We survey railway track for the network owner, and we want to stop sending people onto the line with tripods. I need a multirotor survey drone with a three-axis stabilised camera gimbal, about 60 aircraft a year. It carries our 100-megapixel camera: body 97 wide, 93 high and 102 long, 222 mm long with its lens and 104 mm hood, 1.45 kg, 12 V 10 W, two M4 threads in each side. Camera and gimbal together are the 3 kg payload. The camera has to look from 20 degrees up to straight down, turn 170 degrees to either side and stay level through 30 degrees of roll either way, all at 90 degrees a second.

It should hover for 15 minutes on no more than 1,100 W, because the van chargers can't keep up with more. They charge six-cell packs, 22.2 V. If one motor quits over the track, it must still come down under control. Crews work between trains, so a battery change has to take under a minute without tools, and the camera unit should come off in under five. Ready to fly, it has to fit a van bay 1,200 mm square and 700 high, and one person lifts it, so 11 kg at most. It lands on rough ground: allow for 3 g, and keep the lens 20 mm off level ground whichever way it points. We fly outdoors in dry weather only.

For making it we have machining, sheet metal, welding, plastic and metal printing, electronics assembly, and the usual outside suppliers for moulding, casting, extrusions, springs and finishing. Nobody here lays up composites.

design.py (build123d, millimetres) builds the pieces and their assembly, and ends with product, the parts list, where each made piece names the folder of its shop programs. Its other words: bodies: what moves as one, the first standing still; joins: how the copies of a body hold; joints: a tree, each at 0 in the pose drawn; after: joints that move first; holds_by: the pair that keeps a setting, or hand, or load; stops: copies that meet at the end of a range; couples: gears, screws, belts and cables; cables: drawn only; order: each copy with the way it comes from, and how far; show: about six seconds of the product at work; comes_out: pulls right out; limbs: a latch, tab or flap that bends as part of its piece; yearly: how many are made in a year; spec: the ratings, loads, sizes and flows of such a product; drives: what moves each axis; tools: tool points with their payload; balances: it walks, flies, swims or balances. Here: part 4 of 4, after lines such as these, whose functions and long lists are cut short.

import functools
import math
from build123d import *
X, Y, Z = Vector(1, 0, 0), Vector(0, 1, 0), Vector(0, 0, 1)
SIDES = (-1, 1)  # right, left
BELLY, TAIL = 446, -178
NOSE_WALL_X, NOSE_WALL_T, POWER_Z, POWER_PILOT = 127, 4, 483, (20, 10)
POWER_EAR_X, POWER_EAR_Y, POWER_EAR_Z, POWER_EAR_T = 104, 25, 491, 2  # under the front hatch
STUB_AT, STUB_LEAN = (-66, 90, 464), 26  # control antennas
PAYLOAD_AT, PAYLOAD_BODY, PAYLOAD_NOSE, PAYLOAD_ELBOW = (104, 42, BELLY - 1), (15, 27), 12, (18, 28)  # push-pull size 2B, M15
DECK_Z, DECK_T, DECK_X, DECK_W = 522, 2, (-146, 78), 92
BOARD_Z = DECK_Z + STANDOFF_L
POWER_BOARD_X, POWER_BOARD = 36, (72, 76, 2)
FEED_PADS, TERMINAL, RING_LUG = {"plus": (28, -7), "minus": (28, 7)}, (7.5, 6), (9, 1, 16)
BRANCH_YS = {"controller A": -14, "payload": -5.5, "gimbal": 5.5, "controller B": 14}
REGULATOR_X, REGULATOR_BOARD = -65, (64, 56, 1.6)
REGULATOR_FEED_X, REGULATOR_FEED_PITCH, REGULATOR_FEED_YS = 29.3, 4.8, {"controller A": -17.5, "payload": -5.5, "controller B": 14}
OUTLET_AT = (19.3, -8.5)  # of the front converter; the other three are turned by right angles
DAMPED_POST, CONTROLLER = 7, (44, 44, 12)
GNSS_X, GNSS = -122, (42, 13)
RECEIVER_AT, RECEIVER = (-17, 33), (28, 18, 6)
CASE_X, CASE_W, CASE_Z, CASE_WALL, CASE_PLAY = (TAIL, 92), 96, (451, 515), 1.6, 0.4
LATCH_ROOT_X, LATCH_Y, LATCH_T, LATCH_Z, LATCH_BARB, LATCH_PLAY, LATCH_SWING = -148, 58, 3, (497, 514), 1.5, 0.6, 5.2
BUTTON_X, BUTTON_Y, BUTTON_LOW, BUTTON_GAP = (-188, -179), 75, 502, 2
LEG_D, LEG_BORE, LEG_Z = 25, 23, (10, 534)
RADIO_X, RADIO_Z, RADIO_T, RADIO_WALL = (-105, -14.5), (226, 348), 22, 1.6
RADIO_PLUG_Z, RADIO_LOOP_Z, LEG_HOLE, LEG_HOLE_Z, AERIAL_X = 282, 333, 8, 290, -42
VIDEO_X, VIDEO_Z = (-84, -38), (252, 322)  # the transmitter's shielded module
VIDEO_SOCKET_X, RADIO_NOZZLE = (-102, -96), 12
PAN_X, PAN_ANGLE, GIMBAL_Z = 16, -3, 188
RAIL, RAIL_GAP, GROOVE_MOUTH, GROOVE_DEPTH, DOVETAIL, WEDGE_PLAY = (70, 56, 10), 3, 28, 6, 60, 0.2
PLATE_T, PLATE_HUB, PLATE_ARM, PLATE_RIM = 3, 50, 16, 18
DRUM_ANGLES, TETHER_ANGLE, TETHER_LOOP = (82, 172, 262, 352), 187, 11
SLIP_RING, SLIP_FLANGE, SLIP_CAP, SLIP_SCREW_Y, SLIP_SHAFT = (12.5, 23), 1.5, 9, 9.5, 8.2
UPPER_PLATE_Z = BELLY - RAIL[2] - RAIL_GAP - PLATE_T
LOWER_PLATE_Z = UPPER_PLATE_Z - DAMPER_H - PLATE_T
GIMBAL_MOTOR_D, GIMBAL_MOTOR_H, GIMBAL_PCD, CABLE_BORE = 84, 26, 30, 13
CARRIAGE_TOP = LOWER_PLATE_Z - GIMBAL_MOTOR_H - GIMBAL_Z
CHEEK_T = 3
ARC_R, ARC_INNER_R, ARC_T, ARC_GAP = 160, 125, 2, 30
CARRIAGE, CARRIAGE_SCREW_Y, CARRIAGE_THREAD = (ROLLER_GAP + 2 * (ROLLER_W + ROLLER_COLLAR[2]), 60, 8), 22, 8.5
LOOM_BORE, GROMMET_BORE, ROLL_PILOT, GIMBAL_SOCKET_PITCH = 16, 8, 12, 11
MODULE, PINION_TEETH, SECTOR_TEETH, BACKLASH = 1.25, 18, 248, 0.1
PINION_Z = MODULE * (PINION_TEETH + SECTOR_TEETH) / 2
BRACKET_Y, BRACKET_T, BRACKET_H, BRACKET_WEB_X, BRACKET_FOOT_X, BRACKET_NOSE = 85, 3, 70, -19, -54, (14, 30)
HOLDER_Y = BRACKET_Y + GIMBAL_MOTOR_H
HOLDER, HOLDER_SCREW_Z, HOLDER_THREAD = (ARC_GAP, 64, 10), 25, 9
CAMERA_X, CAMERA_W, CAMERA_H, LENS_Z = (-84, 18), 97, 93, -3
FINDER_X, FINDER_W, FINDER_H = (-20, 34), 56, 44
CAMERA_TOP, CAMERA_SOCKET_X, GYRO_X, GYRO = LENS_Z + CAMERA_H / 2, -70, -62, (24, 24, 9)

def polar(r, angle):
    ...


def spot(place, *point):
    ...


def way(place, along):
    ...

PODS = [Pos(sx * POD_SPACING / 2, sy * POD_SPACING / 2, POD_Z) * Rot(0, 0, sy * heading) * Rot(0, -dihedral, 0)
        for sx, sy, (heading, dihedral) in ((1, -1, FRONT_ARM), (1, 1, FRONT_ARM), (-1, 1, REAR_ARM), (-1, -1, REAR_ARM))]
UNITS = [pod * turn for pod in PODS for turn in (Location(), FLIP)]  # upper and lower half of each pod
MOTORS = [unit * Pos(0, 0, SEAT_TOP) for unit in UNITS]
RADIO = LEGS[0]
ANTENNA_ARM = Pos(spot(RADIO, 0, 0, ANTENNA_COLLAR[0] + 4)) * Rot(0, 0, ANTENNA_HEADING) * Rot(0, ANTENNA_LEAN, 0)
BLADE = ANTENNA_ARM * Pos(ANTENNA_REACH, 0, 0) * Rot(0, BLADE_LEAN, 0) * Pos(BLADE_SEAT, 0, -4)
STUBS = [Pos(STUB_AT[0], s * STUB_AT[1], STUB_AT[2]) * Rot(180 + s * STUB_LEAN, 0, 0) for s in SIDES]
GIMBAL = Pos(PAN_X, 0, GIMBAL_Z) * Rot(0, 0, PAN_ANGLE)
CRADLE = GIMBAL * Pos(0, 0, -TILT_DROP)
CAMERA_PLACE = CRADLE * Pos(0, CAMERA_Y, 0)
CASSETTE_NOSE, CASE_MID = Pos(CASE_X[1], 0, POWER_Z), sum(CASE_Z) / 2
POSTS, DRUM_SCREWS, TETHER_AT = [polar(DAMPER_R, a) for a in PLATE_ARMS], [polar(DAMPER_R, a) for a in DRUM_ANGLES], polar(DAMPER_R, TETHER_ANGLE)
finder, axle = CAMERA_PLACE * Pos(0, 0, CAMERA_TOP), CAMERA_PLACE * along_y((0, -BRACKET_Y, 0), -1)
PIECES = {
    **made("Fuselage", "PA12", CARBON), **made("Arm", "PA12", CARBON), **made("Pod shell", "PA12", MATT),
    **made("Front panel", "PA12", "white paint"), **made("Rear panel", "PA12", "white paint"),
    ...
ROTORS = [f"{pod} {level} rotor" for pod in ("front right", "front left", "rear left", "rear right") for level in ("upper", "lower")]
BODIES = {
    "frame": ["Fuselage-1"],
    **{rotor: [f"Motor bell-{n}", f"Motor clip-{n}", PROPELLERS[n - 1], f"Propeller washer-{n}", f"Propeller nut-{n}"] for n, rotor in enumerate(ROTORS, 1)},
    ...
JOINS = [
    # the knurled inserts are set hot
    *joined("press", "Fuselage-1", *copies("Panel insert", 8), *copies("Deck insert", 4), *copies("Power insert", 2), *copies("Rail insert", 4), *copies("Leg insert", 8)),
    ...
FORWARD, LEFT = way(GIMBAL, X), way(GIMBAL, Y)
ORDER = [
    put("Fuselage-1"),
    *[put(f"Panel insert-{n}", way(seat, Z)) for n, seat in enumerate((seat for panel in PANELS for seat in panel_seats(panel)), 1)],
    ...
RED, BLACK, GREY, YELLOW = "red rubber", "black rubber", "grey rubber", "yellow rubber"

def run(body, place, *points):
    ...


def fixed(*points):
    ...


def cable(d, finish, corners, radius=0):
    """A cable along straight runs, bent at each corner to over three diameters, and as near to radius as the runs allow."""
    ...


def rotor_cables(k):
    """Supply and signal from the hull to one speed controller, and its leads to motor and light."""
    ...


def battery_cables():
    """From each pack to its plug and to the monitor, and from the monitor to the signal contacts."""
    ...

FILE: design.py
def hull_cables():
    top, port_x = BOARD_Z + POWER_BOARD[2], POWER_BOARD_X - CONTROLLER[0] / 2
    port_z, plug_z = top + DAMPED_POST + CONTROLLER[2] / 2, BOARD_Z + REGULATOR_BOARD[2] + 6
    board_rear, socket_top, lug_z = POWER_BOARD_X - POWER_BOARD[0] / 2, POWER_EAR_Z + POWER_EAR_T, top + TERMINAL[1] + 3.5

    def outlet(k, z):
        x, y, _ = spot(Pos(REGULATOR_X, 0) * Rot(0, 0, 90 * k), *OUTLET_AT)
        return (x, y, plug_z), (x, y, z)

    def payload(dx, dy, z):
        x, y, low = PAYLOAD_AT
        return (x + dx, y + dy, z), (x + dx, y + dy, low + PAYLOAD_BODY[1])

    out = []
    for pole, finish, s in (("plus", RED, -1), ("minus", BLACK, 1)):
        x, y = FEED_PADS[pole]
        out.append(cable(6.5, finish, fixed((NOSE_WALL_X - 9, y, socket_top), (NOSE_WALL_X - 9, y, 508), (92, y, lug_z), (POWER_BOARD_X + x + RING_LUG[2], y, lug_z))))
        for name, y in REGULATOR_FEED_YS.items():
            lane, pad = BRANCH_YS[name] + s * 0.8, y + s * REGULATOR_FEED_PITCH / 2
            out.append(cable(1.5, finish, fixed((board_rear, lane, top + 2), (board_rear - 14, lane, top + 2), (REGULATOR_X + REGULATOR_FEED_X, pad, top + 0.4))))
    out.append(cable(2, GREY, fixed((NOSE_WALL_X - 12, -16, socket_top), (NOSE_WALL_X - 12, -16, 514), (84, -16, port_z), (port_x + CONTROLLER[0], -16, port_z))))
    for n, s in enumerate(SIDES):
        out.append(cable(2.2, RED, fixed(*outlet(2 * n, port_z + 2), (port_x, s * 8, port_z))))
        x, y = RECEIVER_AT
        out.append(cable(2, GREY, fixed((x + 8, s * (y - 3), DECK_Z + DECK_T + RECEIVER[2]), (x + 8, s * (y - 3), port_z - 2), (port_x, s * 16, port_z))))
        out.append(cable(1.4, BLACK, fixed((x - RECEIVER[0] / 2, s * (y + 4), DECK_Z + DECK_T + 3), (x - 24, s * (y + 6), DECK_Z + DECK_T + 3), (x - 22, s * 58, DECK_Z + 3),
                                           (x - 22, s * 58, 484), (STUB_AT[0] + 8, s * 72, 482)) + run("frame", STUBS[n], (0, 0, -18), (0, 0, -10))))
    out.append(cable(2.2, GREY, fixed((GNSS_X + 14, 0, DECK_Z + DECK_T + GNSS[1]), (GNSS_X + 14, 0, port_z + 6), (port_x - 24, 0, port_z + 6), (port_x, 0, port_z))))
    # to the payload socket: 12 V, 22.2 V and the flight controller's commands
    out.append(cable(3, BLACK, fixed(*outlet(1, port_z + 4), (20, 33, port_z + 4), (56, 33, port_z + 4), (84, 36, 535), *payload(-3, 3, 516))))
    out.append(cable(3, RED, fixed((board_rear, BRANCH_YS["gimbal"], top + 3), (board_rear - 20, BRANCH_YS["gimbal"], top + 3), (board_rear - 20, 24, port_z + 6),
                                   (20, 28, port_z + 6), (58, 28, port_z + 6), (86, 31, 537), *payload(2, -1, 514))))
    out.append(cable(2, GREY, fixed((port_x + CONTROLLER[0], 16, port_z), (72, 16, port_z), (88, 26, 532), *payload(-2, -4, 514))))
    # down the right leg to the video transmitter: 12 V, and the coax from the payload socket
    out.append(cable(3, BLACK, fixed(*outlet(3, port_z + 4), (-20, -48, port_z + 4), (-14, -55, DECK_Z - 4))
                     + run("frame", RADIO, (0, 2.6, LEG_Z[1] + 16), (0, 2.6, LEG_HOLE_Z + 30), (2, 0, LEG_HOLE_Z - 1.2), (VIDEO_X[1], 0, LEG_HOLE_Z - 1.2))))
    out.append(cable(2, BLACK, fixed(*payload(-5, -1, 520)[::-1], (84, 30, 520), (84, -36, 520), (76, -44, 527), (10, -50, 527), (-6, -58, 527), (-8, -61, 512))
                     + run("frame", RADIO, (0, -2, LEG_Z[1] + 12), (0, -2, LEG_HOLE_Z + 40), (-2, 0, LEG_HOLE_Z + 1.6), (-28, 0, LEG_HOLE_Z + 1.6), (-28, 2, RADIO_LOOP_Z),
                           (-125, 2, RADIO_LOOP_Z), (-152, 1, 321), (-163, 0, 302), (-152, 0, RADIO_PLUG_Z + 3), (RADIO_X[0] - RADIO_NOZZLE - 20, 0, RADIO_PLUG_Z)), 40))
    out.append(cable(1.4, BLACK, run("frame", RADIO, (AERIAL_X, 3, VIDEO_Z[0]), (AERIAL_X, 3, 212), (-18, 28, 210), (4, 28, 222)) + run("frame", ANTENNA_ARM, (38, 6, 12))
                     + run("frame", BLADE, (0, 0, 14), (0, 0, 5))))
    return out

def gimbal_cables():
    face, side, pitch = CARRIAGE[0] / 2 + CHEEK_T, 28, GIMBAL_SOCKET_PITCH
    mid, rear, end = face + 7, -ARC_GAP / 2 - ARC_T - 6, HOLDER_Y + HOLDER[2]
    (plug_x, plug_y, plug_z), (drop, reach) = PAYLOAD_AT, PAYLOAD_ELBOW
    ring_z = LOWER_PLATE_Z + PLATE_T + SLIP_CAP - 3
    loom = fixed((plug_x, plug_y - reach, plug_z - drop), (plug_x, 0, plug_z - drop), (PAN_X + SLIP_RING[0] / 2, 0, ring_z))
    feed = run("carriage", GIMBAL, (0, 0, CARRIAGE_TOP - 4), (0, 0, PINION_Z + 8), (0, 58, PINION_Z + 8), (mid, 58, PINION_Z + 1), (mid, side, PINION_Z))
    pan = run("carriage", GIMBAL, (mid, side, PINION_Z + pitch), (mid, 52, PINION_Z + pitch), (mid, 52, CARRIAGE_TOP + 4), (*polar(GIMBAL_MOTOR_D / 2, 59), CARRIAGE_TOP + 4))
    roll = run("carriage", GIMBAL, (mid, -side, PINION_Z + pitch), (mid, -56, PINION_Z + pitch + 3), (-36, -56, PINION_Z + pitch), (-36, -20, PINION_Z))

    def loop(s, dz, out=0):
        """From the controller round to a tie on the rear arc, with slack for the roll."""
        return (run("carriage", GIMBAL, (mid, s * side, PINION_Z + dz), (mid, s * (72 + out), PINION_Z - 2), (-12, s * (84 + out), PINION_Z + 4))
                + run("horseshoe", GIMBAL, *[(x, s * (y + out), z + out) for x, y, z in ((-46, 79, 144), (-82, 68, 90), (-64, 90, 62), (rear, 134, 48))]))

    def axle(out, z):
        """Round the horseshoe's end, through the stub axle and the bracket's web."""
        return (run("horseshoe", CRADLE, (rear, -end - 20 - out, 6 + z), (0, -end - 20 - out, z), (0, -end - 2, z))
                + run("cradle", CAMERA_PLACE, (0, BRACKET_T - BRACKET_Y, z), (0, -67, z)))

    tilt = loop(1, -pitch) + run("horseshoe", CRADLE, (rear - 4, end + 13, 6), (0, end + 13, 0), (0, HOLDER_Y, 0))
    socket_y = -CAMERA_W / 2 - 3
    camera = loop(-1, 0) + axle(0, -1.2) + run("cradle", CAMERA_PLACE, (CAMERA_SOCKET_X, -67, -1.2), (CAMERA_SOCKET_X, socket_y, -1.2))
    gyro = loop(-1, -pitch, 4) + axle(4, 2.2) + run("cradle", CAMERA_PLACE, (GYRO_X + 4, -67, 2.2), (GYRO_X, -58, CAMERA_TOP + 4), (GYRO_X, -GYRO[1] / 2, CAMERA_TOP + 4))
    finder = run("cradle", CAMERA_PLACE, (CAMERA_SOCKET_X, socket_y, 3.5), (CAMERA_SOCKET_X, -60, 3.5), (CAMERA_SOCKET_X, -56, CAMERA_TOP + 12),
                 (CAMERA_SOCKET_X + 20, -20, CAMERA_TOP + 12), (FINDER_X[0], -20, CAMERA_TOP + 12))
    # a steel loop, closed by a quick link, ties the lower plate to the hull's eye
    eye, under = BELLY - 4.5, LOWER_PLATE_Z - 6
    tether = run("frame", Pos(PAN_X, 0, 0) * Pos(*TETHER_AT), (0, 0, UPPER_PLATE_Z), (0, 0, eye), (TETHER_LOOP, 0, eye), (TETHER_LOOP, 0, under), (0, 0, under), (0, 0, UPPER_PLATE_Z - 1))
    return [cable(4, BLACK, loom), cable(4, BLACK, feed), cable(3, BLACK, pan), cable(3, BLACK, roll, 20), cable(3, BLACK, tilt, 40), cable(4, BLACK, camera, 40),
            cable(2, BLACK, gyro, 40), cable(2, BLACK, finder), cable(1, "steel", tether)]


CABLES = [wire for k in range(len(UNITS)) for wire in rotor_cables(k)] + battery_cables() + hull_cables() + gimbal_cables()

LATCHES = ["right latch", "left latch"]
LATCH_INSIDE = LATCH_Y - LATCH_T - 1

product = {
    "name": "Coaxial eight-rotor survey drone",
    "yearly": 60,
    "pieces": PIECES,
    "bodies": BODIES,
    "joins": JOINS,
    "joints": [
        *[{"name": rotor, "type": "hinge", "on": "frame", "moves": rotor, "at": motor.position, "axis": way(motor, Z)} for rotor, motor in zip(ROTORS, MOTORS)],
        # the controller limits the three axes; pan has a slip ring and roll has end stops as well
        {"name": "pan", "type": "hinge", "on": "frame", "moves": "carriage", "at": spot(GIMBAL, 0, 0, CARRIAGE_TOP + GIMBAL_MOTOR_H / 2), "axis": Z,
         "range": [-170 - PAN_ANGLE, 170 - PAN_ANGLE]},
        {"name": "roll", "type": "hinge", "on": "carriage", "moves": "horseshoe", "at": GIMBAL.position, "axis": FORWARD, "range": [-30, 30]},
        {"name": "roll pinion", "type": "hinge", "on": "carriage", "moves": "pinion", "at": spot(GIMBAL, -CARRIAGE[0] / 2, 0, PINION_Z), "axis": FORWARD},
        {"name": "tilt", "type": "hinge", "on": "horseshoe", "moves": "cradle", "at": CRADLE.position, "axis": LEFT, "range": [-20, 90]},
        {"name": "battery", "type": "slide", "on": "frame", "moves": "battery", "at": [0, 0, CASE_MID], "axis": -X, "range": [0, 300], "comes_out": True,
         "after": {latch: LATCH_SWING for latch in LATCHES}, "holds_by": ["Battery case-1", "Fuselage-1"]},
    ],
    "limbs": [{"name": latch, "of": "Battery case-1", "box": [[BUTTON_X[0] - 1, min(s * LATCH_INSIDE, s * 85), LATCH_Z[0] - 1], [LATCH_ROOT_X - 2, max(s * LATCH_INSIDE, s * 85), LATCH_Z[1] + 1]],
               "at": [LATCH_ROOT_X - 2, s * (LATCH_Y - LATCH_T / 2), sum(LATCH_Z) / 2], "axis": Z * s, "range": [0, LATCH_SWING]} for latch, s in zip(LATCHES, SIDES)],
    "stops": [{"joint": "battery", "at": 0, "between": ["Battery cap-1", "Fuselage-1"]}],
    "couples": [{"follows": "roll pinion", "drive": "roll", "ratio": -SECTOR_TEETH / PINION_TEETH, "between": ["Pinion-1", "Gear sector-1"]}],
    "drives": [  # 350 rpm/V gives 0.027 N m an ampere: 15 A rated, 22.5 A peak, 6,500 rpm at rated torque; a propeller takes the peak at 5,800
        *[{"joint": rotor, "by": [f"Motor base-{n}", f"Motor bell-{n}"], "rated": 0.4, "peak": 0.6, "speed": 39000} for n, rotor in enumerate(ROTORS, 1)],
        {"joint": "pan", "by": ["Gimbal stator-1", "Gimbal rotor-1"], "rated": 0.5, "peak": 1, "speed": 90},
        {"joint": "roll", "by": ["Roll stator-1", "Roll rotor-1"], "rated": 0.9, "peak": 1.8, "speed": 90},
        {"joint": "tilt", "by": ["Gimbal stator-2", "Gimbal rotor-2"], "rated": 0.5, "peak": 1, "speed": 90},
    ],
    "tools": [{"on": "Release rail-1", "at": [PAN_X, 0, BELLY - RAIL[2]], "payload_kg": 3}],
    "balances": True,
    "cables": CABLES,
    "order": ORDER,
    "show": [
        {"move": {**{rotor: 1080 * k for rotor in ROTORS}, "pan": pan, "roll": roll, "tilt": tilt}, "seconds": 1.5, "steady": True}
        for k, (pan, roll, tilt) in enumerate([(65, 20, 45), (-55, -20, 45), (5, 0, 90), (0, 0, 0)], 1)
    ],
    "spec": {"grams": 9000, "volts": 22.2, "watts": 1100, "run_hours": 0.25, "loads": [  # full thrust of a pod, and payload and aircraft in a landing at 3 g
        {"on": "Spine-1", "newtons": 55, "way": way(PODS[0], Z), "at": PODS[0].position},
        {"on": "Release wedge-1", "newtons": 90, "way": -Z},
        {"on": "Lower plate-1", "newtons": 90, "way": -Z, "at": [PAN_X, 0, LOWER_PLATE_Z]},
        {"on": "Fuselage-1", "newtons": 280, "way": -Z, "at": [0, 0, CASE_Z[0]]}]},
}
